Subject: A low tricycle for children

Hello,

We run family holiday parks and sell ride-on toys in our shops. We want a recumbent tricycle for children of about 4 to 10, for paths and yards, at a middle price. We expect to sell 10,000 a year.

It has to grow with the child: at least 120 mm of leg room, in steps of 50 mm or less. A parent should manage that with ordinary spanners and have nothing else to reset. The backrest should change by at least 15 degrees without tools.

Children climb in alone, so the middle of the seat can be no higher than 250 mm, yet the frame must clear a 40 mm door sill. Set short, it must fit a 1.2 m car boot. With the wheels straight it must pass a 720 mm gate. One adult lifts it, so 18 kg at most.

At 60 pedal turns a minute it should stay under 5 km/h, so that a parent can walk beside it. It must coast when the feet stop, and take up again within 30 degrees of pedal turn. The drive must need no oiling. It should turn round on a 5 m wide road and come back towards straight by itself.

Adults will try it: 800 N anywhere on the seat must not bend it. Allow also for 400 N on a pedal, 150 N at any one point of the backrest, and 200 N on one handle, downward or forward. A hand brake, pulled with 90 N, must hold an 80 kg rider on a 1 in 10 slope, and a child's fingers must reach it.

It will be left out in the rain. Tyres, tubes and pedals must be replaceable from any bicycle shop.

Regards,
Purchasing, outdoor toys

**Design reasoning**

## What pulls against what

A low seat and a clear sill leave little height for the steering. The adjustment moves the pedals away from the rider, so whatever joins pedals, wheels and hands must survive the move. An adult's 800 N sizes the frame.

| Choice | Taken | Alternative | Why it loses |
|---|---|---|---|
| Drive | cranks on the front axle | chain to the rear | 148 mm of adjustment changes the chain loop by about 296 mm, and a chain needs oil |
| Steering | rear wheels | front wheel | the pedals sit 154 mm off centre; at 27° of lock they would swing 154 × sin 27° = 70 mm fore and aft |
| Leg room | front fork slides | seat slides | a seat moved back 148 mm leaves 800 × 73 / 649 = 90 N on the driven wheel; a sliding fork leaves 800 × 221 / 797 = 222 N |
| Axle bearings | self-aligning | rigid | welds and screw play can set the holders an estimated 1.7 mm out over their 104 mm spacing, a skew of 0.9°, too much for rigid bearings |

## A frame that grows

A 30 mm square slide tube, 2 mm thick, runs in a 35 mm beam with 2.3 mm walls. Five holes 38 mm apart give 152 mm along the 13° slope, or 148 mm level. An M8 bolt sets the length. A second one pinches the slit mouth and takes up the 0.4 mm of play. At the longest setting 182 mm of tube stays inside, and a rivet stops the tube at the shortest. All steering pivots are on the rear frame, so nothing there moves.

With 800 N on the seat's front edge at the longest setting, the front wheel carries about 332 N. At the beam's mouth, 405 mm behind the axle, the slide tube sees 332 × 405 / 1,870 = 72 MPa. With 800 N on the side of the seat, 140 mm off centre, a rear wheel carries half the rear share, 316 N, plus 800 × 140 / 568 = 197 N, so 513 N:

- cross beam, 30 × 1.5 mm, at the cheeks: 513 × 264 / 1,470 = 92 MPa
- kingpin at its axle hole: 513 × 58 / 254 = 117 MPa
- 12 mm stub axle at the kingpin: 513 × 50 / 170 = 151 MPa

Hence S355 for the main frame and C45 for the stub axles.

## Pedalling and coasting

A 398 mm tyre covers 1.25 m a turn. At one to one, 60 turns a minute is 4.5 km/h, so no gearing is needed. Two pawls in a carrier keyed to the axle push an 18-tooth ring screwed to the hub, which takes up within 360 / 18 = 20°. The ring closes over the carrier with a 0.5 mm gap, and grease is packed inside.

The 17 mm axle carries 400 × 102 / 482 = 85 MPa of bending at the fork bearing, and somewhat more at its keyways. The crank arm is worse: pushed along its length, it sees 400 × 57 / 112 = 204 MPa near the pedal. It is forged C45.

## Steering under the seat

The handlebar turns on an upright stem under the seat. Two 6003 bearings sit in cups on a 40 mm sleeve, and a spacer between their inner rings lets the nut be tightened home. 200 N down on a grip, 289 mm from the axis, bends the 17 mm stem by 200 × 289 / 482 = 120 MPa.

Two equal rods each turn one rear wheel. A tie rod would save no piece, and one rod would then carry both wheels. At 14° of bar the wheels turn 27° inside and 22° outside. Pushing a handle forward with the wheel blocked loads a rod with 200 × 242 / 134 = 361 N; 6 mm rod, 319 mm between balls, buckles near 1,270 N. Pins on the steering arms meet the cross beam as stops.

The kingpins are upright, so springs alone centre the wheels. Each pulls about 60 N straight ahead. At lock one rises to about 130 N while the other falls to almost nothing.

## Brake, seat and backrest

Rim pads act on the front wheel. Lever and arms multiply the hand's pull by (64 / 37) × (110 / 37) = 5.1 with the fingers 64 mm along from the lever's pivot.

The seat is foam on 12 mm plywood. Six foam rollers on 19 mm cross tubes make the backrest. 150 N at the end of the longest tube gives 150 × 134 / 281 = 72 MPa. A telescopic strut with six pin holes sets the angle, and a rivet in a slot keeps it together while the pin is out.

## Making 10,000 a year

| Pieces | Material | Process and what it asks |
|---|---|---|
| Beams, slide tube, fork, handlebar | S355 tube | saw, drill, bend, weld in jigs, powder coat; stock sections, holes clear of bends |
| Cheeks, backrest, strut | S235 | stamp or saw; one thickness a piece |
| Stem, kingpins | S355 bar | turn, then mill the kingpin flats; bearing seats masked |
| Drive axle | 42CrMo4 | turn, mill tapers and keyways |
| Ratchet ring, carrier, pawls | sintered steel | press and harden; one pressing direction |
| Cranks | C45 | forge with 5° draft, broach the taper |
| Rims | 6063-T6 | extrude, roll, weld, age; an even section for each size |
| Brake arms; lever and bracket | 6061-T6; A380 | forge; die cast with draft |
| Pedals, mudguards | PP | injection mould; even walls |
| Spokes | stainless steel | head, bend, roll threads |

Bought: tyres 47-305 and 47-203, bearings, rod ends, brake blocks, cable, crank bolts and fasteners.

## Order of assembly

1. Weld and coat the frames; press in cups and bearings, with the spacers between.
2. Fit kingpins, rear wheels and mudguards, then seat, handlebar, rods and springs. Set toe at the rod ends.
3. Turn each self-aligning bearing edgewise through its holder's slots and swing it square. Build axle, ratchet and holders into the front wheel.
4. Fit the brake and front mudguard to the fork, then the wheel with its tyre flat. Slide the fork into the beam and bolt it.
5. Fit backrest, cranks and pedals; set the brake.

## Check against the brief

| Target | Verdict |
|---|---|
| Ages 4 to 10 | **Missed at the young end.** Set short, the far pedal is an estimated 605 mm from the hip, beyond the smallest children. The seat and backrest must come forward before release, on a shorter cushion that clears the front mudguard, with a longer slide to keep the room for the oldest. The seat climbs the beam's slope as it comes, and the longer slide widens the turn; 250 mm and 5 m must still hold |
| Leg room 120 mm, steps to 50 mm | Met: 148 mm in 37 mm steps |
| Ordinary spanners, nothing to reset | Met: two M8 bolts; the brake sheath needs slack for the longest setting |
| Backrest 15°, no tools | Met: 19°, six positions |
| Seat 250 mm; sill 40 mm | Met: 222 mm at most; 48 mm under the stem at the longest setting |
| Boot 1.2 m; gate 720 mm | Met: about 1,050 mm; 643 mm over the axle ends |
| 18 kg | About 16 kg estimated; to be weighed |
| 5 km/h; 30° take-up | Met: 4.5 km/h; 20° |
| Coasts, no oiling | Coasting met; the greased ratchet's life in dirt to be tested |
| Turn in 5 m | Met: 2 × (797 / sin 22° + 95) = 4.4 m |
| Returns towards straight | To be tested with a rider |
| 800 N on the seat | The frame sums above, 117 MPa at most, are well under S355's yield of 355, and the stub axle's 151 under C45's 340 or so; the fork crown's weld, estimated at 135 MPa, to be tested. **Seat plate not shown:** with the load at one side it would see 800 × 122.5 / 210 = 467 MPa if it carried alone. It must be thicker, or the plywood's share worked out, and then be tested |
| Pedal, backrest, handle loads | Crank, backrest tube and stem met by the sums: 204, 72 and 120 MPa against yields of about 340, 235 and 355; the handlebar's tube, the welds, and the steering arms against their stops, to be tested |
| Brake on 1 in 10 | **Unsafe on a wet slope.** The lightly loaded front tyre will slip before the pads do, sooner still with the rider leaning back or facing uphill, and the tricycle can slide away with its rider. Before release both rear wheels need brakes on the same lever, evenly pulled so that they don't steer, to be tested at the 90 N pull |
| Lever reach | About 75 mm over grip and blade, doubtful for the youngest; the blade must stand nearer or get a reach screw, and be tested with small hands |
| Rain | Coated steel, sealed bearings, drained beam; the seat's plywood is still bare and needs varnish; to be tested |
| Bicycle-shop spares | Met: standard tyres and 1/2 × 20 pedal threads |
| Middle price | Not costed; quotes for 10,000 a year are needed, and the buyer's price limit |

The model doesn't yet have the changes needed before release: it still has the seat, its plate, cushion, backrest, slide and brake lever in their present form, and no rear brakes.

Two more weak spots stay open. The pads stand only 1.25 mm off the rim and have no quick release, so the front wheel comes out with the cable loosened or the tyre flat; a release has to be added. The brake's return springs are estimated close to their limit once the pads are worn out; that stress must be worked out, and the springs given a longer bow if it is too high.

design.py (build123d, millimetres) builds the pieces and their assembly, and ends with product, the parts list, where each made piece names the folder of its shop programs. Its other words: bodies: what moves as one, the first standing still; joins: how the copies of a body hold; joints: a tree, each at 0 in the pose drawn; after: joints that move first; holds_by: the pair that keeps a setting, or hand, or load; lifted: off the floor for this move; stops: copies that meet at the end of a range; loops: pins that close a linkage; couples: gears, screws, belts and cables; followers: pushed along until they touch; rolls: how it runs on the floor; springs: their two ends; cables: drawn only; order: each copy with the way it comes from, and how far; show: about six seconds of the product at work; comes_out: pulls right out; along: threaded on before the wire is fixed; seat: steadied by a rider; carries: the load of its use; yearly: how many are made in a year; spec: the ratings, loads, sizes and flows of such a product. Part 1 of 3:

FILE: design.py
"""Child's recumbent tricycle: cranks and freewheel in the front hub, rear steering. x is the rider's left, y the rear."""
from math import cos, radians, sin, sqrt, tan
from types import SimpleNamespace as Sizes

from build123d import *


SIDES = RIGHT, LEFT = -1, 1
UP, DOWN = (Align.CENTER, Align.CENTER, Align.MIN), (Align.CENTER, Align.CENTER, Align.MAX)
CUT = Mode.SUBTRACT
WHEELBASE, HALF_TRACK = 686, 284
EDGE, TIGHT, SNUG = 0.5, 0.07, 0.02  # chamfer on turned ends; interference of press fits; grip on outer rings and key, and play of journals
RIVET_HEAD, RIVET_HOLE, BULB, M5_CLEAR, M6_CLEAR, M8_CLEAR = (7, 2.4), 4.2, 5.8, 5.5, 6.4, 8.4
WASHER_T, NUT_M6, NUT_M15, NYLOC_M12 = 1.6, 5.2, 6, 14.4
B6001, B6902, B6903, B6003 = (Sizes(bore=d, ring=r, d=o, w=w) for d, r, o, w in ((12, 17.1, 28, 8), (15, 19.2, 28, 7), (17, 21.2, 30, 7), (17, 22.8, 35, 10)))  # ISO 15 ball bearings
SU003 = Sizes(bore=17, ring=22.8, d=35, w=10, long=17.5)  # self-aligning insert bearing: it swivels on its spherical outside, and so follows the fork's legs

# Wheels: tyres ETRTO 47-305 and 47-203, 14 gauge spokes
FRONT = Sizes(r=199, seat=152.5, knobs=52, spokes=28, cross=2, holes=27, flange=33, flange_x=16.5, barrel=38, waist=29, half=30, bore=22, bearing=B6903, valve=22, deep=10)
REAR = Sizes(r=150, seat=101.5, knobs=40, spokes=16, cross=1, holes=22.5, flange=28, flange_x=15, barrel=33, waist=21, half=22, bore=18, bearing=B6001, valve=0, deep=6)  # a shallower rim, which rolls to so small a hoop
RIM_BED, RIM_HALF, RIM_HIGH, BEAD_HALF = 2.5, 15, 6, 12.5
KNOB_HIGH, KNOB_WIDE, KNOB_ROWS = 2.5, 8.5, ((-60, 0, 60), (-30, 30))  # tread
FLANGE_T, COLLAR = 2.5, 3
SPOKE_D, SPOKE_HOLE, SPOKE_HEAD, ELBOW, ELBOW_R, KNEE_R = 2, 2.6, (4, 1.2), 1.3, 2, 10
SPOKE_THREAD = Sizes(d=2.3, pitch=0.454, long=10)  # DIN 79012 FG 2.3 x 56 TPI, rolled up from the wire
NIPPLE_D, NIPPLE_HEAD, NIPPLE_LONG, NIPPLE_HOLE, VALVE_HOLE = 4, 6, 12, 4.2, 8.5

# Frame
TUBE, BEAM, BEAM_WALL, WALL, THIN_WALL, LIGHT_WALL, CORNER = 30, 35, 2.3, 2, 1.5, 1.2, 3
FORK_X, FORK_Z, FORK_TIP, CROWN_Y, FORK_R, OVAL = 66, 207, 18, 237, 48, (16, 36)
FORK_IN, FORK_OUT = FORK_X - OVAL[0] / 2, FORK_X + OVAL[0] / 2
FORK_BOLTS, FORK_SLEEVE, FORK_HOLE = (30, 54), 14, 8.2  # sleeves locate the M8 screws and keep them from crushing the legs
SLOPE, MOUTH, BEAM_LONG, SLIDE_LONG = 13, 50, 395, 346  # along the beam from the crown
LENGTH_BOLT, LENGTH_STEP, LENGTHS = 217, 38, range(-1, 4)  # one step shorter and three longer than it stands
BEAM_SLIT, DRAIN_D, DRAIN_AT = (5, 70), 5, MOUTH + BEAM_LONG - 20  # underneath
SLIDE_STOP = SLIDE_LONG - LENGTHS[0] * LENGTH_STEP + BULB / 2  # a rivet's tail stops the slide tube at its first hole
PINCH_LUG = Sizes(d=16, wall=3.5, long=14, at=MOUTH + 13)  # a bolt through two lugs draws the slit mouth onto the slide tube
CROSS_Z, KINK, RISE = 181, 160, 25
KINGPIN_X, HOUSING_D, HOUSING_Z, HOUSING_LONG = 226, 32, 184, 58
CUP_D, CUP_HIGH, CUP_SPIGOT, CUP_DEEP = 37, 10, 26, 8
CHEEK_T, PLATE_T, PLATE, SEAT_SCREWS = 2.5, 3, (150, 140, 100), (120, 70)
FIT = 0.4  # play of pieces that are put together for welding

# Steering
PIVOT_Y, SLEEVE_Z, SLEEVE_LONG, STEM_D, PIVOT_CUP_D, PIVOT_CUP_HIGH = 420, 83, 40, 26, 41, 13
STEM_PLATE = (46, 56, 5)  # leads the handlebar's pull into the beam's side walls
BAR_D, BAR_Z, BAR_HALF = 22.2, 108, 188  # 22.2: the standard seat of grips and levers
LEAN, ELBOW_BAR, HANDLE_KNEE, HANDLE_R, HANDLE_BEND, HANDLE_TOP = 10.5, 40, 172, 150, 52, 256
FOAM_D, FOAM_BORE, FOAM_X, GRIP_D, GRIP_BORE, GRIP_LONG, GRIP_RIBS, GRIP_FLUTES = 38, 20, 150, 30, 21.4, 110, 11, 8
KINGPIN_D, KINGPIN_FLATS, FLAT_LONG, TOP_FLATS, SHOULDER_D, PIVOT_SHOULDER = 22, 16, 24, 13, 16, 19
BALL_W, ROD_END_LONG, ROD_D, ROD_IN = 9, 30, 6, 10
BAR_SLEEVE = Sizes(d=10, wall=1.7, long=BAR_D + 2 * WASHER_T)  # takes the bolt's clamp through the bar
BALL_Z = BAR_Z - BAR_SLEEVE.long / 2 - BALL_W / 2
ARM_Z, ARM_T = 130, 5
BAR_BALL, ARM_BALL, ARM_PIN = 134, (-75, 53), (-18, 34)  # outward and rearward from the kingpin
STEER_LOCK, STOP_D, STOP_TOP = 14, 12, 178  # the pins that carry the rods stop against the cross beam
POST_X, POST_Y, POST_D, POST_HEAD, SPRING_Z, SPRING_D, SPRING_WIRE, SPRING_COILS = 134, 690, 6, 12, 147, 14, 2, 24

# Drive
AXLE_D, AXLE_COLLAR, SPACER_D = 17, 20, 21
SQUARE, TAPER, TAPER_LONG, TAPER_RUN_OUT, TAPER_GRIP = 12.65, 2, 16.8, 4, 0.04  # JIS square taper for cotterless cranks
CRANK_BOLT_PITCH = 1  # M8 x 1, the standard thread of cotterless crank bolts
FREEWHEEL_M, RELIEF = 35, 1.5  # M35 x 1 freewheel thread, which pedalling tightens
DRIVE_T, RING_D, RING_BOSS, RING_T, RING_HIGH, RING_POCKET = 6, 80, 58, 4, 12, 9
RING_SCREWS, RING_CIRCLE, RING_TURN = 4, 34, 20
TEETH, CARRIER_R, CARRIER_T, CARRIER_HUB, CARRIER_BOSS = 18, 22, 8, 27, 25
KEY, KEY_LONG, KEY_X, KEY_DEEP = 5, 14, 38, 3  # two keys DIN 6885 B
PAWL_AT, PAWL_ANGLE, PAWL_LONG, PAWL_W, PAWL_HEEL, PAWL_SWING = 17.5, 80, 14, 3, 2.5, 18
PAWL_SPRING = Sizes(at=9, d=3.4, wire=0.3, fitted=6, free=8)
HOLDER_D, HOLDER_X, HOLDER_W, TONGUE_T, TONGUE_W = 42, 46, 12, 8, 26
HOLDER_BORE, HOLDER_SEAT = 33.5, SU003.d + SNUG  # the seat is a sphere, to H7 for the SU003 insert
LOADING_SLOT = Sizes(long=37, wide=20, deep=HOLDER_W / 2 + EDGE)  # in the inner face: the insert goes in edgewise, and is swung square
CRANK, CRANK_ANGLE, CRANK_IN, CRANK_X, CRANK_OUT, CRANK_SEAT, CRANK_EYE = 92, 175, 77, 97, 102, 94, 105
CRANK_BOSS, CAP_M, CAP_TAP = 30, 22, 6.5  # M22 x 1 for the dust cap and a crank puller
PEDAL_THREAD, PEDAL_PITCH, EYE_LONG, SPINDLE_D, SPINDLE_COLLAR, SPINDLE_FLATS = 12.7, 1.27, 15, 11, 10, 15  # 1/2 x 20 TPI pedal thread, left-handed on the left
PEDAL_LONG, PEDAL_WIDE, PEDAL_HIGH, PEDAL_WALL, PEDAL_BORE, PEDAL_BOW = 78, 72, 22, 3.5, 64, 27
PEDAL_RIBS = (13, 20), (PEDAL_BORE - 1.5, 20), (PEDAL_LONG - 3, 12)  # place and height
REFLECTOR, PEG_D, PEG_PITCH, PEG_HEAD = (56, 12, 2.5), 3, 36, (4.5, 0.8)

# Brake
BOSS, LUG_T, BOSS_D, BOSS_LONG, BRAKE_HUB = (46, 114), 5, 10, 22, 18
LUG_Z = FORK_Z - OVAL[1] / 2 - LUG_T
BRAKE_Z = LUG_Z - BOSS_LONG / 2
BRAKE_W, BRAKE_HIGH, PAD_AT, BRAKE_TIP, PAD_GAP, PAD = 12, 14, 37, (8, 110), 1.25, (36, 8, 9)
PAD_SET, PAD_FACES, PAD_LAND, PAD_WASHER = 8, 11.2, 22, 4  # a block is set along a slot, between spherical washers DIN 6319 on milled faces
RETURN_WIRE, RETURN_FIXED, RETURN_MOVING, RETURN_ROOM = 2.5, (10.5, 14), (-1, 58), 5.5  # each spring bears on an M4 screw that centres the brake
RETURN_FREE = 8  # degrees that a spring's bow is bent further than it sits
CLAMP_D, CLAMP_LONG, PINCH_X, PINCH_HALF, SLIT, EAR_GAP, EAR_T, FLOOR_T = 29, 18, -18, 7.5, 3, 6.6, 3, 4
LEVER_PIVOT, CABLE_X, LEVER_T, LEVER_W = (23, 11), 60, 6, 14
ADJUSTER_BOSS, ADJUSTER_M_LONG, ADJUSTER_LONG = 6, 10, 13
BLADE_KNEE, BLADE_TIP, LEVER_TURN = (50, 62), (56, 94), -120

# Seat and backrest
SEAT, SEAT_R, SEAT_AT, BOARD_T, PAD_T, COVER_T, COVER_WRAP = (290, 225), 85, 212, 12, 28, 1, 15
POST_PIVOT, RECLINE, POST_FOOT, POST_TOP, STRIP_T = (618, 188), 42, 18, 340, 5
ROWS, SWEEP, STUB_D = ((84, 134), (200, 114), (316, 96)), 18, 19  # place along the post, length of the cross tube
ROLLER_D, ROLLER_GAP, ROLLER_EDGE = 66, 8, 12
STRUT_AT, STRUT_FOOT, STRUT_END, STRUT_T = 150, (862, 202), 13, 1.5
CHANNEL_LONG, PROP_LONG, PIN_AT, PIN_HOLE, ANGLE_STEP, ANGLE_HOLES = 116, 130, 95, 6.2, 10, 6
CHANNEL_LIP, STRUT_STOP, STRUT_TRAVEL = 8, 106, ANGLE_STEP * (ANGLE_HOLES - 1)  # lips hold the tube in, and a rivet's tail stops in its slot

# Fenders
FENDER_HALF, FENDER_FLAT, FENDER_DROP, FENDER_LIP, FENDER_T, FENDER_BOSS = 31, 9, 12, 2, 2, 13
FRONT_FENDER, REAR_FENDER = Sizes(r=CROWN_Y - OVAL[0] / 2, start=-4, end=104), Sizes(r=176, start=34, end=116)
STAY_D, STAY_Y, STAY_R, TAB = 3, 6, 4.8, (14, 22, 2)
STAY_COLLAR = Sizes(d=11, wall=1.4)  # in the stay's eye, it takes the screw's clamp off the wire
BRACKET_W, BRACKET_T, BRACKET_X, BRACKET_HEEL, BRACKET_REACH, BRACKET_ROUND, BRACKET_RIVETS = 48, 2, 25, 14, 66, 20, 32


def polar(r, angle):
    return Vector(r * cos(radians(angle)), r * sin(radians(angle)))


def at(origin, z, x=None):
    """A place whose z axis points along z."""
    return Location(Plane(origin, x_dir=x, z_dir=z))


def across(side, x, y=0, z=0):
    """A place on one side whose z axis points outward, with y up."""
    return at((side * x, y, z), (side, 0, 0), (0, side, 0))


# Places of the sub-assemblies
FRONT_AT = across(LEFT, 0, 0, FRONT.r)
AXLE_AT = FRONT_AT * Rot(Z=CRANK_ANGLE)
REAR_AT = [across(s, HALF_TRACK, WHEELBASE, REAR.r) for s in SIDES]
BEAM_WAY = Vector(0, cos(radians(SLOPE)), -sin(radians(SLOPE)))
BEAM_AT = at((0, CROWN_Y + OVAL[0] / 2, FORK_Z), BEAM_WAY, (-1, 0, 0))
LENGTH_AT = BEAM_AT.position + BEAM_WAY * LENGTH_BOLT
PINCH_AT = (BEAM_AT * Pos(0, -(BEAM + PINCH_LUG.d) / 2, PINCH_LUG.at)).position
PLATE_AT = BEAM_AT * Pos(0, BEAM / 2, SEAT_AT) * Rot(X=-90)
SEAT_UP = Plane(PLATE_AT).z_dir
POST_WAY = Vector(0, cos(radians(RECLINE)), sin(radians(RECLINE)))
POST_AT = at((0, *POST_PIVOT), POST_WAY, (-1, 0, 0))
STRUT_TOP = (POST_AT * Pos(Z=STRUT_AT)).position
STRUT_LINE = Vector(0, *STRUT_FOOT) - STRUT_TOP
STRUT_PLACE = at(STRUT_TOP, STRUT_LINE, (-1, 0, 0))
BAR_AT = Pos(0, PIVOT_Y, BAR_Z)
KNEES = {s: Pos(X=s * BAR_HALF) * Rot(Y=s * LEAN) * Pos(Z=HANDLE_KNEE) * Rot(X=HANDLE_BEND) for s in SIDES}
GRIP_AT = [BAR_AT * KNEES[s] * Pos(Z=HANDLE_TOP - GRIP_LONG) for s in SIDES]
LEVER_AT = GRIP_AT[0] * Pos(Z=-CLAMP_LONG) * Rot(Z=LEVER_TURN)
BRAKE_AT = [Pos(s * BOSS[0], BOSS[1], BRAKE_Z) for s in SIDES]
PAWL_PLACE = Pos(PAWL_AT, 0) * Rot(Z=PAWL_ANGLE)
PAWL_PLACES = [AXLE_AT * Rot(Z=a) * Pos(Z=-FRONT.half - EDGE - CARRIER_T) * PAWL_PLACE for a in (0, 180)]
CRANK_AT = [AXLE_AT * Rot(X=180), AXLE_AT * Rot(Z=180)]
SPINDLE_AT = [c * Pos(CRANK, 0, CRANK_EYE) for c in CRANK_AT]
PEDAL_AT = [at((p * Pos(Z=SPINDLE_COLLAR + 0.3)).position, (0, 0, 1), (s, 0, 0)) * Rot(X=s * 5) for s, p in zip(SIDES, SPINDLE_AT)]
STUB_AT = [[POST_AT * Pos(-s * TUBE / 2, 0, z) * Rot(Z=-s * SWEEP) * at((0, 0, 0), (-s, 0, 0), (0, 1, 0)) for s in SIDES] for z, _ in ROWS]
KINGPIN_TOP = HOUSING_Z + HOUSING_LONG + CUP_HIGH
BRACKET_Z = KINGPIN_TOP + NUT_M15
BRACKET_TOP = REAR.r + REAR_FENDER.r - FENDER_T - FENDER_BOSS


def on_arm(side, point, z):
    return Vector(side * (KINGPIN_X + point[0]), WHEELBASE + point[1], z)


RODS = [(Vector(s * BAR_BALL, PIVOT_Y, BALL_Z), on_arm(s, ARM_BALL, BALL_Z)) for s in SIDES]
ROD_ENDS = [at(a, a - b, (a - b).cross(Vector(0, 0, 1))) for rod in RODS for a, b in (rod, rod[::-1])]
ROD_LONG = (RODS[0][1] - RODS[0][0]).length - 2 * (ROD_END_LONG - ROD_IN)
SPRING_ENDS = [(Vector(s * POST_X, POST_Y, SPRING_Z), on_arm(s, ARM_PIN, SPRING_Z)) for s in SIDES]
HOOK = (POST_D + SPRING_WIRE) / 2  # a hook's wire lies behind its pin
SPRING_LONG = (SPRING_ENDS[0][1] - SPRING_ENDS[0][0]).length + 2 * HOOK
SPRING_FREE = (SPRING_COILS + 2) * SPRING_WIRE + 2 * (SPRING_D - 2 * SPRING_WIRE)


# Shapes that several pieces share
def steps(start, *rows, edge=EDGE):
    """One side (r, z) of a turned piece from rows (diameter, up to z); a negative edge opens a bore's mouths."""
    line, z = [], start
    for d, end in rows:
        line += [(d / 2, z), (d / 2, end)]
        z = end
    (r0, z0), (r1, z1) = line[0], line[-1]
    return [(r0 - edge, z0), (r0, z0 + abs(edge)), *line[1:-1], (r1, z1 - abs(edge)), (r1 - edge, z1)] if edge else line


def turned(outside, inside=None):
    with BuildPart() as piece:
        with BuildSketch(Plane.XZ):
            Polygon(*outside, *(inside or [(0, outside[0][1]), (0, outside[-1][1])])[::-1], align=None)
        revolve(axis=Axis.Z)
    return piece.part


def ring(d, bore, long):
    return turned(steps(0, (d, long), edge=0), steps(0, (bore, long), edge=0))


def square_tube(size, wall, start, end, holes=(), hole=M6_CLEAR):
    """Along z, with cross holes along x."""
    with BuildPart() as tube:
        with BuildSketch(Plane.XY.offset(start)):
            RectangleRounded(size, size, CORNER)
            RectangleRounded(size - 2 * wall, size - 2 * wall, CORNER - wall, mode=CUT)
        extrude(amount=end - start)
        for z in holes:
            with Locations((0, 0, z)):
                Cylinder(hole / 2, 2 * size, rotation=(0, 90, 0), mode=CUT)
    return tube.part


def path_through(corners):
    """Straights and bends through corners (x, y, z, bend radius)."""
    points = [Vector(*c[:3]) for c in corners]
    with BuildLine() as path:
        last = points[0]
        for a, b, c, corner in zip(points, points[1:], points[2:], corners[1:]):
            way_in, way_out = (b - a).normalized(), (c - b).normalized()
            reach = corner[3] * tan(radians(way_in.get_angle(way_out)) / 2)
            if (b - way_in * reach - last).length > 1e-4:
                Line(last, b - way_in * reach)
            last = b + way_out * reach
            TangentArc(b - way_in * reach, last, tangent=way_in)
        Line(last, points[-1])
    return path.wire()


def bent(corners, d, bore=0):
    with BuildPart() as rod:
        with BuildSketch(Plane(corners[0][:3], z_dir=Vector(*corners[1][:3]) - Vector(*corners[0][:3]))):
            Circle(d / 2)
            if bore:
                Circle(bore / 2, mode=CUT)
        sweep(path=path_through(corners))
    return rod.part


def rounded(*corners):
    """A face with corners (x, y, radius)."""
    with BuildSketch() as face:
        Polygon(*[c[:2] for c in corners], align=None)
        for x, y, r in corners:
            if r:
                fillet(face.vertices().sort_by_distance((x, y, 0))[0], r)
    return face.face() if face.face().normal_at().Z > 0 else -face.face()


def plate(outline, thickness, *holes):
    """A stamping with holes (x, y, diameter)."""
    with BuildPart() as piece:
        with BuildSketch():
            add(outline)
            for x, y, d in holes:
                with Locations((x, y)):
                    Circle(d / 2, mode=CUT)
        extrude(amount=thickness)
    return piece.part


def drafted(outline, half, draft):
    """A body that narrows both ways from its parting at z = 0."""
    with BuildPart() as body:
        extrude(outline, amount=half, taper=draft)
        mirror(about=Plane.XY)
    return body.part


# Rear frame
def make_main_beam():
    wide, long = BEAM_SLIT
    with BuildPart() as beam:
        add(square_tube(BEAM, BEAM_WALL, MOUTH, MOUTH + BEAM_LONG, [LENGTH_BOLT], M8_CLEAR))
        with BuildSketch(Plane.XZ):
            with Locations((0, MOUTH)):
                SlotOverall(2 * long, wide, rotation=90)
            with Locations((0, DRAIN_AT)):
                Circle(DRAIN_D / 2)
            with Locations((0, SLIDE_STOP)):
                Circle(RIVET_HOLE / 2)
        extrude(amount=BEAM, mode=CUT)
    return beam.part


def make_pinch_lug():
    return ring(PINCH_LUG.d, PINCH_LUG.d - 2 * PINCH_LUG.wall, PINCH_LUG.long)


def make_cheek():
    (py, pz), (fy, fz), rim = POST_PIVOT, STRUT_FOOT, TUBE / 2 + 9
    front, rear = ((BEAM_AT * Pos(0, -6, MOUTH + BEAM_LONG - s)).position for s in (95, 8))
    with BuildSketch() as outline:
        add(rounded((front.Y, front.Z, 6), (rear.Y, rear.Z, 6), (WHEELBASE + 34, CROSS_Z - 22, 25), (fy + 14, fz - 14, 12), (fy + 14, fz + 14, 12), (WHEELBASE + 50, CROSS_Z + rim, 60), (py - 12, CROSS_Z + rim, 14)))
        with Locations((WHEELBASE, CROSS_Z)):
            RectangleRounded(TUBE + FIT, TUBE + FIT, CORNER, mode=CUT)
    return plate(outline.sketch, CHEEK_T, (py, pz, M6_CLEAR), (fy, fz, M6_CLEAR))


def make_cross_beam():
    with BuildPart() as beam:
        add(square_tube(TUBE, THIN_WALL, -KINK - TUBE, KINK + TUBE))
        for s in SIDES:
            split(bisect_by=Plane((0, 0, s * KINK), z_dir=(0, tan(radians(RISE / 2)), s)), keep=Keep.BOTTOM)
    return beam.part


RISER_LONG = (KINGPIN_X - KINK) / cos(radians(RISE))


def make_riser():
    with BuildPart() as riser:
        add(square_tube(TUBE, THIN_WALL, -TUBE, RISER_LONG + TUBE))
        split(bisect_by=Plane((0, 0, 0), z_dir=(0, -tan(radians(RISE / 2)), 1)))
        split(bisect_by=Plane((0, 0, RISER_LONG - 8), z_dir=(0, -tan(radians(RISE)), 1)), keep=Keep.BOTTOM)
        with Locations((0, 0, RISER_LONG)):
            Cylinder(HOUSING_D / 2, 3 * TUBE, rotation=(RISE - 90, 0, 0), mode=CUT)  # coped to the housing
    return riser.part


def housing_profile(long):
    return steps(0, (HOUSING_D, long)), steps(0, (CUP_SPIGOT, long), edge=-EDGE)


def make_kingpin_housing():
    return turned(*housing_profile(HOUSING_LONG))


def make_pivot_sleeve():
    return turned(*housing_profile(SLEEVE_LONG))


CUP = steps(-CUP_DEEP, (CUP_SPIGOT + TIGHT, 0), (CUP_D, CUP_HIGH), edge=1), steps(-CUP_DEEP, (21, CUP_HIGH - B6902.w), (B6902.d - SNUG, CUP_HIGH), edge=-EDGE)


def make_cup():
    return turned(*CUP)


PIVOT_CUP = (steps(-CUP_DEEP, (CUP_SPIGOT + TIGHT, 0), (PIVOT_CUP_D, PIVOT_CUP_HIGH), edge=1),
             steps(-CUP_DEEP, (22, PIVOT_CUP_HIGH - B6003.w - EDGE), (30, PIVOT_CUP_HIGH - B6003.w), (B6003.d - SNUG, PIVOT_CUP_HIGH), edge=-EDGE))


def make_pivot_cup():
    return turned(*PIVOT_CUP)


def distance_tube(b, long):
    """Between two inner rings, so that the nuts clamp them and don't load the balls."""
    bore = b.bore + 0.6
    return steps(0, (bore + 2 * LIGHT_WALL, long), edge=0.3), steps(0, (bore, long), edge=0)


KINGPIN_SPACER = distance_tube(B6902, HOUSING_LONG + 2 * (CUP_HIGH - B6902.w))
STEM_SPACER = distance_tube(B6003, SLEEVE_LONG + 2 * (PIVOT_CUP_HIGH - B6003.w))


def make_kingpin_spacer():
    return turned(*KINGPIN_SPACER)


def make_stem_spacer():
    return turned(*STEM_SPACER)

STEM_FOOT, STEM_NECK = SLEEVE_Z - PIVOT_CUP_HIGH, SLEEVE_Z + SLEEVE_LONG + PIVOT_CUP_HIGH
STEM_TOP = FORK_Z - (PIVOT_Y - BEAM_AT.position.Y) * tan(radians(SLOPE)) - BEAM / 2 / cos(radians(SLOPE))
STEM = steps(STEM_FOOT - 2 * NUT_M15 - 1, (15 - SNUG, STEM_FOOT + 3), (B6003.bore - SNUG, STEM_NECK), (SPACER_D, STEM_NECK + 1), (STEM_D, STEM_TOP + 5))

STEM_PLATE_AT = Pos(0, PIVOT_Y, STEM_TOP - STEM_PLATE[2] / 2 / cos(radians(SLOPE))) * Rot(X=-SLOPE) * Pos(Z=-STEM_PLATE[2] / 2)


def make_stem_plate():
    with BuildSketch() as outline:
        RectangleRounded(*STEM_PLATE[:2], 5)
        RectangleRounded(STEM_D + FIT, STEM_D + 2.2, STEM_D / 2, mode=CUT)  # locates the stem
    return plate(outline.sketch, STEM_PLATE[2])


def make_stem():
    with BuildPart() as stem:
        add(turned(STEM))
        split(bisect_by=Plane((0, 0, STEM_TOP), z_dir=SEAT_UP), keep=Keep.BOTTOM)
    return stem.part


SEAT_HOLES = [(a * SEAT_SCREWS[0] / 2, b * SEAT_SCREWS[1] / 2) for a in SIDES for b in SIDES]


def make_seat_plate():
    x, middle, end = (size / 2 for size in PLATE)
    side = [(x, -end, 12), (x, end, 12), (BEAM / 2, middle, 20), (-BEAM / 2, middle, 20)]
    return plate(rounded(*side, *[(-a, -b, r) for a, b, r in side]), PLATE_T, *[(x, y, M6_CLEAR) for x, y in SEAT_HOLES])


SPRING_POST = steps(SPRING_Z - SPRING_D / 2 - 3.5, (POST_HEAD, SPRING_Z - SPRING_D / 2 - EDGE), (POST_D, CROSS_Z - TUBE / 2), edge=0.3)


def make_spring_post():
    return turned(SPRING_POST)


# Front frame
FORK = [(-FORK_X, FORK_TIP, 0), (-FORK_X, CROWN_Y, 0, FORK_R), (FORK_X, CROWN_Y, 0, FORK_R), (FORK_X, FORK_TIP, 0)]
CROWN_RIVET = 3  # above the axle


def make_fork():
    with BuildPart() as fork:
        with BuildSketch(Plane(FORK[0], x_dir=(1, 0, 0), z_dir=(0, 1, 0))):
            SlotOverall(OVAL[1], OVAL[0], rotation=90)
            SlotOverall(OVAL[1] - 2 * WALL, OVAL[0] - 2 * WALL, rotation=90, mode=CUT)
        sweep(path=path_through(FORK))
        with Locations(*[(0, y, 0) for y in FORK_BOLTS]):
            Cylinder(FORK_SLEEVE / 2, 3 * FORK_X, rotation=(0, 90, 0), mode=CUT)
        with Locations((0, FRONT_FENDER.r, FRONT.r + CROWN_RIVET - FORK_Z)):
            Cylinder(RIVET_HOLE / 2, 4 * WALL, rotation=(90, 0, 0), mode=CUT)
    return fork.part


def make_fork_sleeve():
    return turned(steps(0, (FORK_SLEEVE, OVAL[0]), edge=1), steps(0, (FORK_HOLE, OVAL[0]), edge=0))  # chamfered for a weld that is dressed flush


SLIDE_HOLES = [LENGTH_BOLT + k * LENGTH_STEP for k in LENGTHS]


def make_slide_tube():
    with BuildPart() as tube:
        add(square_tube(TUBE, WALL, -TUBE, SLIDE_LONG, SLIDE_HOLES, M8_CLEAR))
        split(bisect_by=Plane((0, 0, 0), z_dir=(0, tan(radians(SLOPE)), 1)))
    return tube.part


def make_brake_lug():
    out = FORK_X - BOSS[0] + 5
    return plate(rounded((-17, -13, 10), (out, -16, 4), (out, 26, 4), (-17, 23, 8)), LUG_T, (0, 0, BOSS_D + 0.2), (*RETURN_FIXED, RETURN_WIRE + 0.2))


STUD, STUD_TAP = steps(-BOSS_LONG / 2, (BOSS_D, BOSS_LONG / 2 + LUG_T + 3)), 13


def make_brake_stud():
    return turned(STUD, [(3, STUD[0][1]), (3, STUD[0][1] + STUD_TAP), (0, STUD[0][1] + STUD_TAP), (0, STUD[-1][1])])  # M6


HOLDER = steps(0, (HOLDER_D, HOLDER_W), edge=1), steps(0, (HOLDER_BORE, HOLDER_W), edge=-EDGE)


def make_bearing_holder():
    with BuildPart() as holder:
        add(turned(*HOLDER))
        with Locations((0, 0, HOLDER_W / 2)):
            Sphere(HOLDER_SEAT / 2, mode=CUT)
        with BuildSketch():
            SlotOverall(LOADING_SLOT.long, LOADING_SLOT.wide)
        extrude(amount=LOADING_SLOT.deep, mode=CUT)
    return holder.part


def make_tongue():
    up, end = FORK_Z - FRONT.r, FORK_BOLTS[1] + 12
    with BuildSketch() as outline:
        add(rounded((9, up - TONGUE_W / 2 - 8, 0), (end, up - TONGUE_W / 2, 8), (end, up + TONGUE_W / 2, 8), (9, up + TONGUE_W / 2, 0)))
        Circle(HOLDER_D / 2 + 0.1, mode=CUT)
    return plate(outline.sketch, TONGUE_T, *[(y, up, 8) for y in FORK_BOLTS])  # M8


# Steering
def handlebar_corners(side, start=10, top=HANDLE_TOP):
    return [(side * start, 0, 0), (side * BAR_HALF, 0, 0, ELBOW_BAR), (*KNEES[side].position, HANDLE_R), tuple((KNEES[side] * Pos(Z=top)).position)]


def make_handlebar(side):
    with BuildPart() as bar:
        add(bent(handlebar_corners(side), BAR_D, BAR_D - 2 * THIN_WALL))
        Cylinder(HOUSING_D / 2, 2 * BAR_D, mode=CUT)  # coped to the sleeve
        with Locations((side * BAR_BALL, 0)):
            Cylinder(BAR_SLEEVE.d / 2, 2 * BAR_D, mode=CUT)
    return bar.part


def make_bar_sleeve():
    return ring(BAR_SLEEVE.d, BAR_SLEEVE.d - 2 * BAR_SLEEVE.wall, BAR_SLEEVE.long)


def make_grip():
    pitch = (GRIP_LONG - 12) / GRIP_RIBS
    with BuildPart() as grip:
        with BuildSketch(Plane.XZ):
            with BuildLine():
                for k in range(GRIP_RIBS):
                    ThreePointArc((GRIP_D / 2 - 1, k * pitch), (GRIP_D / 2, (k + 0.5) * pitch), (GRIP_D / 2 - 1, (k + 1) * pitch))
                ThreePointArc((GRIP_D / 2 - 1, GRIP_LONG - 12), (GRIP_D / 2 + 1, GRIP_LONG - 4), (GRIP_D / 2 - 3, GRIP_LONG + 3))
                Polyline((GRIP_D / 2 - 3, GRIP_LONG + 3), (0, GRIP_LONG + 3), (0, GRIP_LONG), (GRIP_BORE / 2, GRIP_LONG), (GRIP_BORE / 2, 0), (GRIP_D / 2 - 1, 0))
            make_face()
        revolve(axis=Axis.Z)
        with BuildSketch(), PolarLocations(GRIP_D / 2 + 0.8, GRIP_FLUTES):  # flutes part the ribs into blocks
            Circle(2)
        extrude(amount=GRIP_LONG - 12.5, mode=CUT)
    return grip.part


KINGPIN = steps(ARM_Z, (SHOULDER_D, ARM_Z + ARM_T), (KINGPIN_D, HOUSING_Z - CUP_HIGH - 1.5), (PIVOT_SHOULDER, HOUSING_Z - CUP_HIGH), (B6902.bore - SNUG, BRACKET_Z + BRACKET_T + NUT_M15 + 1))


def make_kingpin():
    with BuildPart() as pin:
        add(turned(KINGPIN))
        with Locations(*[(s * KINGPIN_FLATS, 0, REAR.r) for s in SIDES]):
            Box(KINGPIN_FLATS, KINGPIN_D, FLAT_LONG, mode=CUT)
        with Locations((0, 0, REAR.r)):
            Cylinder(12.1 / 2, KINGPIN_D, rotation=(0, 90, 0), mode=CUT)
        with Locations(*[(s * TOP_FLATS, 0, BRACKET_Z - 1) for s in SIDES]):  # they key the fender's bracket
            Box(TOP_FLATS, KINGPIN_D, FLAT_LONG, align=UP, mode=CUT)
    return pin.part


def make_steering_arm():
    (bx, by), (px, py) = ARM_BALL, ARM_PIN
    outline = rounded((28, -14, 15), (px + 8, py + 12, 14), (bx - 8, by + 17, 13), (bx - 17, by - 5, 13), (-2, -19, 15))
    return plate(outline, ARM_T, (0, 0, SHOULDER_D + 0.2), (bx, by, STOP_D + 0.2), (px, py, POST_D + 0.2))


BALL_THREAD = 10
STOP_PIN = steps(BALL_Z - BALL_W / 2 - BALL_THREAD + 1, (6 - SNUG, BALL_Z + BALL_W / 2), (STOP_D, STOP_TOP))  # M6
SPRING_PIN = steps(ARM_Z, (POST_D, SPRING_Z + SPRING_D / 2 + EDGE), (POST_HEAD, SPRING_Z + SPRING_D / 2 + 3.5), edge=0.3)


def make_stop_pin():
    return turned(STOP_PIN)


def make_spring_pin():
    return turned(SPRING_PIN)


STUB_IN = KINGPIN_X + KINGPIN_FLATS / 2 - HALF_TRACK
STUB_AXLE = steps(STUB_IN - KINGPIN_FLATS - NYLOC_M12 - 1, (B6001.bore - SNUG, STUB_IN), (SHOULDER_D, -REAR.half), (B6001.bore - SNUG, REAR.half + NYLOC_M12 + 1))


def make_stub_axle():
    return turned(STUB_AXLE)


def make_steering_rod():
    return turned(steps(0, (ROD_D, ROD_LONG)))


def make_centring_spring():
    return ring(SPRING_D, SPRING_D - 2 * SPRING_WIRE, SPRING_LONG)


# Wheels, about z
def lacing(wheel):
    """For each spoke: its place, its corners and its end in the rim. Every second spoke on each flange leads: it lies on the outside of the flange, and bends over its edge."""
    for k in range(wheel.spokes):
        side, lead, angle = SIDES[k % 2], SIDES[1 - k // 2 % 2], 360 * k / wheel.spokes
        hole, end = polar(wheel.holes, angle + lead * wheel.cross * 720 / wheel.spokes), polar(wheel.seat - wheel.deep + RIM_BED, angle)
        way = (end - hole).normalized()
        place = at(hole + Vector(0, 0, side * (wheel.flange_x + FLANGE_T * (lead < 0))), (0, 0, side * lead), way)
        edge = sqrt(wheel.flange**2 - hole.cross(way).length ** 2) - hole.dot(way)
        knee = [(edge + 1.5, 0, FLANGE_T + SPOKE_D / 2 + SNUG, KNEE_R)] * (lead > 0)
        corners = [(0, 0, 0), (0, 0, FLANGE_T + ELBOW, ELBOW_R), *knee, tuple((place.inverse() * Pos(end)).position)]
        yield Sizes(lead=lead, place=place, corners=corners, nipple=at(end, end - (place * Pos(corners[-2][:3])).position))


def first_spoke(wheel, lead):
    return next(s for s in lacing(wheel) if s.lead == lead)


def make_spoke(wheel, lead):
    laid = first_spoke(wheel, lead)
    with BuildPart() as spoke:
        add(bent(laid.corners, SPOKE_D))
        Cylinder(SPOKE_HEAD[0] / 2, SPOKE_HEAD[1], align=DOWN)
        with Locations(laid.place.inverse() * laid.nipple):
            Cylinder(SPOKE_THREAD.d / 2, SPOKE_THREAD.long, align=DOWN)
    return spoke.part


def valve_place(wheel):
    angle = 360 / wheel.spokes * (wheel.valve + 0.5)  # between two spokes
    return at(polar(wheel.seat - wheel.deep + RIM_BED, angle), polar(-1, angle))


def rim_section(wheel):
    low, wall = wheel.seat - wheel.deep, RIM_HALF - 2
    side = [(low, 6), (low + 4.5, RIM_HALF), (wheel.seat + RIM_HIGH, RIM_HALF), (wheel.seat + RIM_HIGH, BEAD_HALF), (wheel.seat + 4.5, BEAD_HALF), (wheel.seat + 4, wall),
            (wheel.seat, wall), (wheel.seat, 10.5), (low + 5, 9.5), (low + RIM_BED, 4.5)]  # hook, bead seat and well
    return side + [(r, -w) for r, w in side[::-1]]


def make_rim(wheel):
    with BuildPart() as rim:
        with BuildSketch(Plane.XZ):
            Polygon(*rim_section(wheel), align=None)
        revolve(axis=Axis.Z)
        with Locations(*[spoke.nipple for spoke in lacing(wheel)]):
            add(turned([(NIPPLE_HOLE / 2, -6), (NIPPLE_HOLE / 2, (NIPPLE_HOLE - NIPPLE_HEAD) / 2), (NIPPLE_HEAD / 2 + 1, 1)]), mode=CUT)
        with Locations(valve_place(wheel)):
            Cylinder(VALVE_HOLE / 2, 8, mode=CUT)
    return rim.part


def barrel_profile(wheel):
    half, x, b = wheel.half, wheel.flange_x, wheel.bearing
    nose = [(FREEWHEEL_M, DRIVE_T - RELIEF - half), (FREEWHEEL_M - RELIEF, DRIVE_T - half)] if wheel is FRONT else []
    outside = steps(-half, *nose, (wheel.barrel, -x), (wheel.barrel + 3, COLLAR - x), (wheel.waist, x - COLLAR), (wheel.barrel + 3, x), (wheel.barrel, half))
    return outside, steps(-half, (b.d - SNUG, b.w - half), (wheel.bore, half - b.w), (b.d - SNUG, half), edge=-EDGE)


def make_barrel(wheel):
    return turned(*barrel_profile(wheel))


def disc(d):
    return Face(Wire.make_circle(d / 2))


def make_flange(wheel):
    holes = [(*tuple(polar(wheel.holes, 720 * k / wheel.spokes))[:2], SPOKE_HOLE) for k in range(wheel.spokes // 2)]
    return plate(disc(2 * wheel.flange), FLANGE_T, (0, 0, wheel.barrel + 0.1), *holes)


# Drive, about z
RING_HOLES = [tuple(polar(RING_CIRCLE, RING_TURN - CRANK_ANGLE + 360 * k / RING_SCREWS))[:2] for k in range(RING_SCREWS)]


def make_drive_flange():
    return plate(disc(RING_D), DRIVE_T, (0, 0, FREEWHEEL_M), *[(x, y, 5) for x, y in RING_HOLES])


def ratchet_teeth():
    root, tip = ((PAWL_PLACE * Pos(PAWL_LONG + 0.1, v)).position for v in (-PAWL_W / 2 - 0.1, PAWL_W / 2 + 0.3))
    return rounded(*[(*tuple(p.rotate(Axis.Z, 360 * k / TEETH))[:2], r) for k in range(TEETH) for p, r in ((root, 0.5), (tip, 0))])


def make_ratchet_ring():
    with BuildPart() as cup:
        Cylinder(RING_D / 2, RING_T, align=DOWN)
        Cylinder(RING_BOSS / 2, RING_HIGH, align=DOWN)
        extrude(ratchet_teeth(), amount=-RING_POCKET, mode=CUT)
        Hole(CARRIER_HUB / 2 + 0.5)
        with Locations(*RING_HOLES):
            Hole(M5_CLEAR / 2)
    return cup.part


def carrier_outline():
    with BuildSketch() as recess:  # socket for a pawl's heel, room for its swing, seat for its spring
        Circle(PAWL_HEEL + 0.12)
        add(Rot(Z=PAWL_SWING) * rounded((0, -PAWL_W / 2, 0), (0.5, -2 * PAWL_W, 0), (2 * PAWL_LONG, -2 * PAWL_W, 0), (2 * PAWL_LONG, PAWL_W / 2, 0), (0, PAWL_W / 2, 0)))
        with Locations((PAWL_SPRING.at, PAWL_W / 2)):
            Rectangle(PAWL_SPRING.d + 0.6, PAWL_SPRING.fitted, align=(Align.CENTER, Align.MIN))
    with BuildSketch() as outline:
        Circle(CARRIER_R)
        with PolarLocations(0, 2):
            add(PAWL_PLACE * recess.sketch, mode=CUT)
        fillet(outline.vertices(), 0.3)
    return outline.face()


def keyed_bore():
    with BuildSketch() as bore:
        Circle(AXLE_D / 2 + 0.03)
        RectangleRounded(KEY + 0.06, AXLE_D + 2 * (KEY - KEY_DEEP + 0.5), 0.5)
    return bore.face()


def make_pawl_carrier():
    with BuildPart() as carrier:
        extrude(Pos(Z=-EDGE) * carrier_outline(), amount=-CARRIER_T)
        extrude(Pos(Z=-EDGE) * disc(CARRIER_HUB), amount=FRONT.half + EDGE - HOLDER_X)
        Cylinder(CARRIER_BOSS / 2, EDGE, align=DOWN)
        extrude(keyed_bore(), amount=-HOLDER_X, mode=CUT)
    return carrier.part


def pawl_outline():
    with BuildSketch() as outline:
        Circle(PAWL_HEEL)
        RectangleRounded(PAWL_LONG, PAWL_W, 0.5, align=(Align.MIN, Align.CENTER))
    return outline.face()


def make_pawl():
    return plate(pawl_outline(), CARRIER_T)


def make_pawl_spring():
    return ring(PAWL_SPRING.d, PAWL_SPRING.d - 2 * PAWL_SPRING.wire, PAWL_SPRING.fitted)


AXLE_HALF, AXLE_SHOULDER, AXLE_TAP = CRANK_SEAT - 2, FRONT.half - B6903.w, 15  # the ends stop short, so that the screws draw the cranks up their tapers
AXLE = steps(-AXLE_HALF, (AXLE_D - SNUG, -AXLE_SHOULDER), (AXLE_COLLAR, AXLE_SHOULDER), (AXLE_D - SNUG, AXLE_HALF))
KEY_AT = [at((0, s * (AXLE_D / 2 - KEY_DEEP), -KEY_X), (0, s, 0), (0, 0, 1)) for s in SIDES]


def taper_half(x):
    """From the axis to a flat, so far from the axle's middle."""
    return SQUARE / 2 + (AXLE_HALF - x) * tan(radians(TAPER))


def make_drive_axle():
    root, r = AXLE_HALF - TAPER_LONG, TAPER_RUN_OUT
    with BuildPart() as flat:
        with BuildSketch(Plane.XZ):
            add(rounded((SQUARE / 2, AXLE_HALF, 0), (taper_half(root - r), root - r, r), (AXLE_D, root - r, 0), (AXLE_D, AXLE_HALF, 0)))
        extrude(amount=AXLE_D, both=True)
        mirror(about=Plane.XY)
    with BuildPart() as axle:
        add(turned(AXLE))
        with PolarLocations(0, 4):
            add(flat.part, mode=CUT)
        with Locations(*[(0, 0, s * AXLE_HALF) for s in SIDES]):
            Cylinder(8 / 2, 2 * AXLE_TAP, mode=CUT)  # M8 x 1
        with BuildSketch(*KEY_AT):
            SlotOverall(KEY_LONG + KEY, KEY - SNUG)
        extrude(amount=KEY, mode=CUT)
    return axle.part


def spacer_profile(d, bore, long):
    return steps(0, (d, long), edge=0.3), steps(0, (bore, long), edge=-0.2)


HUB_SPACER = spacer_profile(SPACER_D, AXLE_D + 0.1, HOLDER_X - FRONT.half)
CRANK_SPACER = spacer_profile(SPACER_D + 2, AXLE_D - TIGHT, CRANK_IN - 1.5 - HOLDER_X - SU003.long)  # pressed on against its bearing, clear of the crank
REAR_SPACER = spacer_profile(SHOULDER_D, B6001.bore + 0.1, 2 * (REAR.half - B6001.w))


def make_hub_spacer():
    return turned(*HUB_SPACER)


def make_crank_spacer():
    return turned(*CRANK_SPACER)


def make_rear_spacer():
    return turned(*REAR_SPACER)


CRANK_HALF, FORGE_DRAFT = 5, 5


def crank_forging():
    """Parted at z = 0, in the middle of the arm."""
    def boss(d, low, high):
        rim = [(d / 2 - abs(z) * tan(radians(FORGE_DRAFT)), z) for z in (low, 0, high)]
        with BuildPart() as body:
            add(turned(rim))
            fillet([e for e in body.edges().filter_by(GeomType.CIRCLE) if abs(e.center().Z) > 1], 1.5)
        return body.part

    with BuildPart() as crank:
        with BuildSketch(Plane.YZ):
            Ellipse(10, CRANK_HALF - 0.3)
        with BuildSketch(Plane.YZ.offset(CRANK)):
            Ellipse(7.5, CRANK_HALF - 0.8)
        loft()
        add(boss(CRANK_BOSS, CRANK_IN - CRANK_X, CRANK_OUT - CRANK_X))
        with Locations((CRANK, 0)):
            add(boss(23, CRANK_EYE - CRANK_X - EYE_LONG, CRANK_EYE - CRANK_X))
    return crank.part


def make_crank():
    with BuildPart() as crank:
        add(crank_forging())
        for x in (CRANK_IN, CRANK_SEAT):
            with BuildSketch(Plane.XY.offset(x - CRANK_X)):
                Rectangle(*[2 * taper_half(x) - TAPER_GRIP] * 2)
        loft(mode=CUT)
        with Locations((0, 0, CRANK_SEAT - CRANK_X)):
            Cylinder((CAP_M - 1) / 2, CRANK, align=UP, mode=CUT)
        with Locations((0, 0, CRANK_OUT - CRANK_X - CAP_TAP)):
            Cylinder(CAP_M / 2, CRANK, align=UP, mode=CUT)
        with Locations((CRANK, 0)):
            Hole(PEDAL_THREAD / 2)
    return crank.part


CLIP_AT, CLIP_GROOVE = SPINDLE_COLLAR + PEDAL_BORE + 0.6, 1.05  # DIN 6799 8

SPINDLE = steps(-EYE_LONG, (PEDAL_THREAD, -2), (10.8, 0), (18, SPINDLE_COLLAR), (SPINDLE_D - 0.2, CLIP_AT), (8, CLIP_AT + CLIP_GROOVE), (SPINDLE_D - 0.2, CLIP_AT + 4))

def make_spindle():
    with BuildPart() as spindle:
        add(turned(SPINDLE))
        with Locations(*[(s * SPINDLE_FLATS, 0, SPINDLE_COLLAR / 2) for s in SIDES]):
            Box(SPINDLE_FLATS, 18, SPINDLE_COLLAR, mode=CUT)  # spanner flats
    return spindle.part


def pedal_moulding():
    side, w = (PEDAL_WIDE - PEDAL_WALL) / 2, PEDAL_WALL
    rib = lambda x, y, long, wide, high: Pos(x, y) * drafted(Face.make_rect(long, wide), high / 2, 1)
    with BuildPart() as pedal:
        with BuildSketch():  # the open bow at the outer end
            with Locations((PEDAL_LONG - w, 0)):
                Ellipse(PEDAL_BOW, side)
                Ellipse(PEDAL_BOW - w - 1, side - w - 1, mode=CUT)
                Rectangle(2 * PEDAL_BOW - w, w)
            split(bisect_by=Plane.YZ.offset(PEDAL_LONG - w))
        extrude(amount=2, both=True)
        for s in SIDES:
            add(rib(PEDAL_LONG / 2, s * side, PEDAL_LONG, w, PEDAL_HIGH))
        for x, high in PEDAL_RIBS:
            add(rib(x, 0, w - 0.5, 2 * side, high))
        with Locations((PEDAL_LONG / 2, 0)), GridLocations(PEDAL_LONG / 3, 2 * side, 3, 2):
            Box(8, w - 1, PEDAL_HIGH + 4)  # studs
        Cylinder(SPINDLE_D / 2 + 3, PEDAL_BORE - 0.5, rotation=(0, 90, 0), align=UP)
    return pedal.part


PEG_HOLES = [(PEDAL_LONG / 2 + a * PEG_PITCH / 2, s * PEDAL_WIDE / 2, 0) for a in SIDES for s in SIDES]


def make_pedal():
    with BuildPart() as pedal:
        add(pedal_moulding())
        Cylinder(SPINDLE_D / 2, PEDAL_BORE + 1, rotation=(0, 90, 0), align=UP, mode=CUT)
        with Locations(*PEG_HOLES):
            Cylinder(PEG_D / 2, 3 * PEDAL_WALL, rotation=(90, 0, 0), mode=CUT)
    return pedal.part


def make_reflector(staked=True):
    """Its pegs are melted over inside the pedal's side bar."""
    r, (head, high) = PEG_D / 2 - 0.05, PEG_HEAD
    end = [(head / 2, -PEDAL_WALL - high), (head / 2, -PEDAL_WALL)] if staked else [(r - 0.06, -PEDAL_WALL - high * (head / 2 / (r - 0.05)) ** 2)]
    with BuildPart() as reflector:
        with BuildSketch():
            RectangleRounded(*REFLECTOR[:2], 2)
        extrude(amount=REFLECTOR[2], taper=2)
        with GridLocations(PEG_PITCH, 0, 2, 1):
            add(turned([*end, (r - 0.04, -PEDAL_WALL), (r, 0)]))
    return reflector.part


# Brake
def brake_arm_forging():
    (tx, ty), w = BRAKE_TIP, BRAKE_W / 2
    with BuildPart() as arm:
        add(drafted(rounded((-w, 0, 0), (w, 0, 0), (w, 60, 100), (tx + w, ty - 12, 30), (tx + w, ty + 8, 4), (tx - w, ty + 8, 4), (tx - w, ty - 11, 30 + BRAKE_W), (-w, 61, 100 - BRAKE_W)), BRAKE_HIGH / 2, 3))
        add(drafted(disc(BRAKE_HUB), BOSS_LONG / 2 - 0.35, 3))
    return arm.part


def make_brake_arm(side):
    with BuildPart() as arm:
        add(brake_arm_forging())
        Hole(BOSS_D / 2 + 0.05)
        with Locations(RETURN_MOVING):
            Hole(RETURN_ROOM / 2)
            Cylinder(4 / 2, BRAKE_W, rotation=(0, 90, 0), align=UP, mode=CUT)  # M4
        with Locations(*[(s * PAD_FACES, PAD_AT) for s in SIDES]):
            Box(PAD_FACES, PAD_LAND, BRAKE_HIGH, mode=CUT)
        with BuildSketch(Plane.YZ), Locations((PAD_AT, 0)):
            SlotCenterToCenter(PAD_SET, M6_CLEAR)
        extrude(amount=BRAKE_W, both=True, mode=CUT)
        with Locations(BRAKE_TIP):  # M6: across on the right for the adjuster, upright on the left for the wire's anchor bolt
            Cylinder(3, 2 * BRAKE_HIGH, rotation=(0, 90 * (side == RIGHT), 0), mode=CUT)
    return arm.part


def return_corners(side):
    """From the lug, outside the stud, round the hub and along the inside to the arm: as its bow closes, it draws the arm off the rim."""
    (fx, fy), (mx, my), z, r = RETURN_FIXED, RETURN_MOVING, (BRAKE_HIGH + BOSS_LONG) / 4, RETURN_WIRE
    corners = [(fx, fy, BOSS_LONG / 2 + LUG_T), (fx, fy, z, r), (fx, -fx, z, fx), (-fx, -fx, z, fx), (-fx, fy, z, 20), (mx, my, z, r), (mx, my, -r)]
    return [(side * c[0], *c[1:]) for c in corners]


def make_return_spring(side):
    return bent(return_corners(side), RETURN_WIRE)


def lever_bracket_casting():
    out, ears = CABLE_X + 9, EAR_GAP / 2 + EAR_T
    with BuildPart() as bracket:
        with BuildSketch():
            Circle(CLAMP_D / 2)
            add(rounded((PINCH_X - 6, -PINCH_HALF, 1.5), (0, -PINCH_HALF, 0), (0, -ears, 0), (out, -ears, 2), (out, ears, 2), (0, ears, 0), (0, PINCH_HALF, 0), (PINCH_X - 6, PINCH_HALF, 1.5)))
        extrude(amount=CLAMP_LONG, taper=1)
        with BuildSketch(Plane.XY.offset(CLAMP_LONG)):
            add(rounded((CLAMP_D / 2 + 1.5, -EAR_GAP / 2 - 0.25, 1), (out + 5, -EAR_GAP / 2 - 0.25, 0), (out + 5, EAR_GAP / 2 + 0.25, 0), (CLAMP_D / 2 + 1.5, EAR_GAP / 2 + 0.25, 1)))
        extrude(amount=FLOOR_T - CLAMP_LONG, taper=1, mode=CUT)
        with Locations((CABLE_X, 0)):
            Cone(5.9, 6.2, ADJUSTER_BOSS, align=DOWN)
            add(turned([(2.3, -ADJUSTER_BOSS), (2, 0), (2.2, FLOOR_T)]), mode=CUT)
        Cone(BAR_D / 2 - 0.9, BAR_D / 2 - 0.3, CLAMP_LONG, align=UP, mode=CUT)
        with BuildSketch(Plane.XY.offset(CLAMP_LONG)):
            Rectangle(CLAMP_D, SLIT, align=(Align.MAX, Align.CENTER))
        extrude(amount=-CLAMP_LONG, taper=1, mode=CUT)
    return bracket.part


def make_lever_bracket():
    with BuildPart() as bracket:
        add(lever_bracket_casting())
        Hole(BAR_D / 2 + 0.0125)
        with Locations((CABLE_X, 0)):
            Cylinder(3, 2 * ADJUSTER_BOSS + 2, mode=CUT)  # M6
        with Locations((PINCH_X, 0, CLAMP_LONG / 2)):
            Cylinder(5 / 2, CLAMP_D, rotation=(90, 0, 0), mode=CUT)
            Cylinder(M5_CLEAR / 2, CLAMP_D, rotation=(90, 0, 0), align=UP, mode=CUT)
        with Locations((LEVER_PIVOT[0], 0, LEVER_PIVOT[1])):
            Cylinder(5.1 / 2, CLAMP_D, rotation=(90, 0, 0), mode=CUT)
    return bracket.part


def lever_casting():
    (px, py), b, c, half = LEVER_PIVOT, BLADE_KNEE, BLADE_TIP, 2.6
    with BuildPart() as lever:
        add(drafted(rounded((px - 6, py - 5.5, 5), (CABLE_X + 8.5, FLOOR_T, 4), (CABLE_X + 6, py + 9, 0), (CABLE_X - 4.5, 42, 0), (CABLE_X - 8, 42, 0), (CABLE_X - 14, py + 11, 10), (px - 6, py + 5.5, 5)), LEVER_T / 2, 2))
        add(drafted(rounded((CABLE_X - 7.5, 22, 2), (CABLE_X + 0.5, 22, 2), (b[0] + half, b[1], 80), (c[0] + half + 1, c[1], 2.5), (c[0] - half - 1, c[1] + 2, 2.5), (b[0] - half, b[1], 85)), LEVER_W / 2, 2))
        with BuildSketch():  # the wire goes in from the side and swings here
            Polygon((CABLE_X + 1, py), (CABLE_X - 1, py), (CABLE_X - 6, 0), (CABLE_X + 1, 0), align=None)
        extrude(amount=LEVER_T, both=True, mode=CUT)
    return lever.part


def make_brake_lever():
    with BuildPart() as lever:
        add(lever_casting())
        with Locations(LEVER_PIVOT):
            Hole(5.1 / 2)
        with Locations((CABLE_X, LEVER_PIVOT[1])):
            Hole(7 / 2)  # for the cable's 7 mm barrel nipple
    return lever.part


# Seat and backrest
def seat_block(inset, low, high, edge):
    with BuildPart() as block:
        with BuildSketch(Plane.XY.offset(low)):
            RectangleRounded(SEAT[0] - 2 * inset, SEAT[1] - 2 * inset, SEAT_R - inset)
        extrude(amount=high - low)
        if edge:
            fillet(block.faces().sort_by(Axis.Z)[-1].edges(), edge)
    return block.part


SEAT_EDGE, TEE_HOLE = 6, 8


def make_seat_board():
    with BuildPart() as board:
        add(seat_block(COVER_T, 0, BOARD_T, 0))
        with Locations(*SEAT_HOLES):
            Hole(TEE_HOLE / 2)
    return board.part


def make_seat_foam():
    return seat_block(COVER_T, BOARD_T, BOARD_T + PAD_T, SEAT_EDGE - COVER_T)


def make_seat_cover():
    with BuildPart() as cover:
        add(seat_block(0, -COVER_T, BOARD_T + PAD_T + COVER_T, SEAT_EDGE))
        add(seat_block(COVER_T, 0, BOARD_T + PAD_T, SEAT_EDGE - COVER_T), mode=CUT)
        add(seat_block(COVER_WRAP, -COVER_T, 0, 0), mode=CUT)
    return cover.part


def make_back_post():
    return square_tube(TUBE, LIGHT_WALL, -POST_FOOT, POST_TOP, [0, STRUT_AT])


def make_back_strip():
    return plate(rounded(*[(x * (TUBE / 2 - 1), y, 3) for x, y in ((-1, -POST_FOOT), (1, -POST_FOOT), (1, POST_TOP + 4), (-1, POST_TOP + 4))]), STRIP_T)


def make_cross_tube(row):
    with BuildPart() as tube:
        add(Pos(Z=-STUB_D) * ring(STUB_D, STUB_D - 2 * LIGHT_WALL, ROWS[row][1] + STUB_D))
        split(bisect_by=Plane((0, 0, 0), z_dir=(-tan(radians(SWEEP)), 0, 1)))
    return tube.part


def make_roller(row):
    with BuildPart() as roller:
        Cylinder(ROLLER_D / 2, ROWS[row][1] - ROLLER_GAP)
        fillet(roller.edges().filter_by(GeomType.CIRCLE), ROLLER_EDGE)
        Hole(STUB_D / 2 - 1)
    return roller.part


def make_roller_cap():
    bore = STUB_D - 2 * LIGHT_WALL
    with BuildPart() as cap:
        with BuildSketch(Plane.XZ):
            with BuildLine():
                RadiusArc((0, 4), (12, 1), 25.5)
                Polyline((12, 1), (12, 0), (bore / 2 + 0.5, 0), (bore / 2 + 0.4, -7), (bore / 2 - 0.4, -10), (bore / 2 - 1.8, -10), (bore / 2 - 2.1, 1.2), (0, 1.8), (0, 4))
            make_face()
        revolve(axis=Axis.Z)
    return cap.part


CHANNEL_IN, CHANNEL_WEB = TUBE + 1, 24  # the web begins behind the post
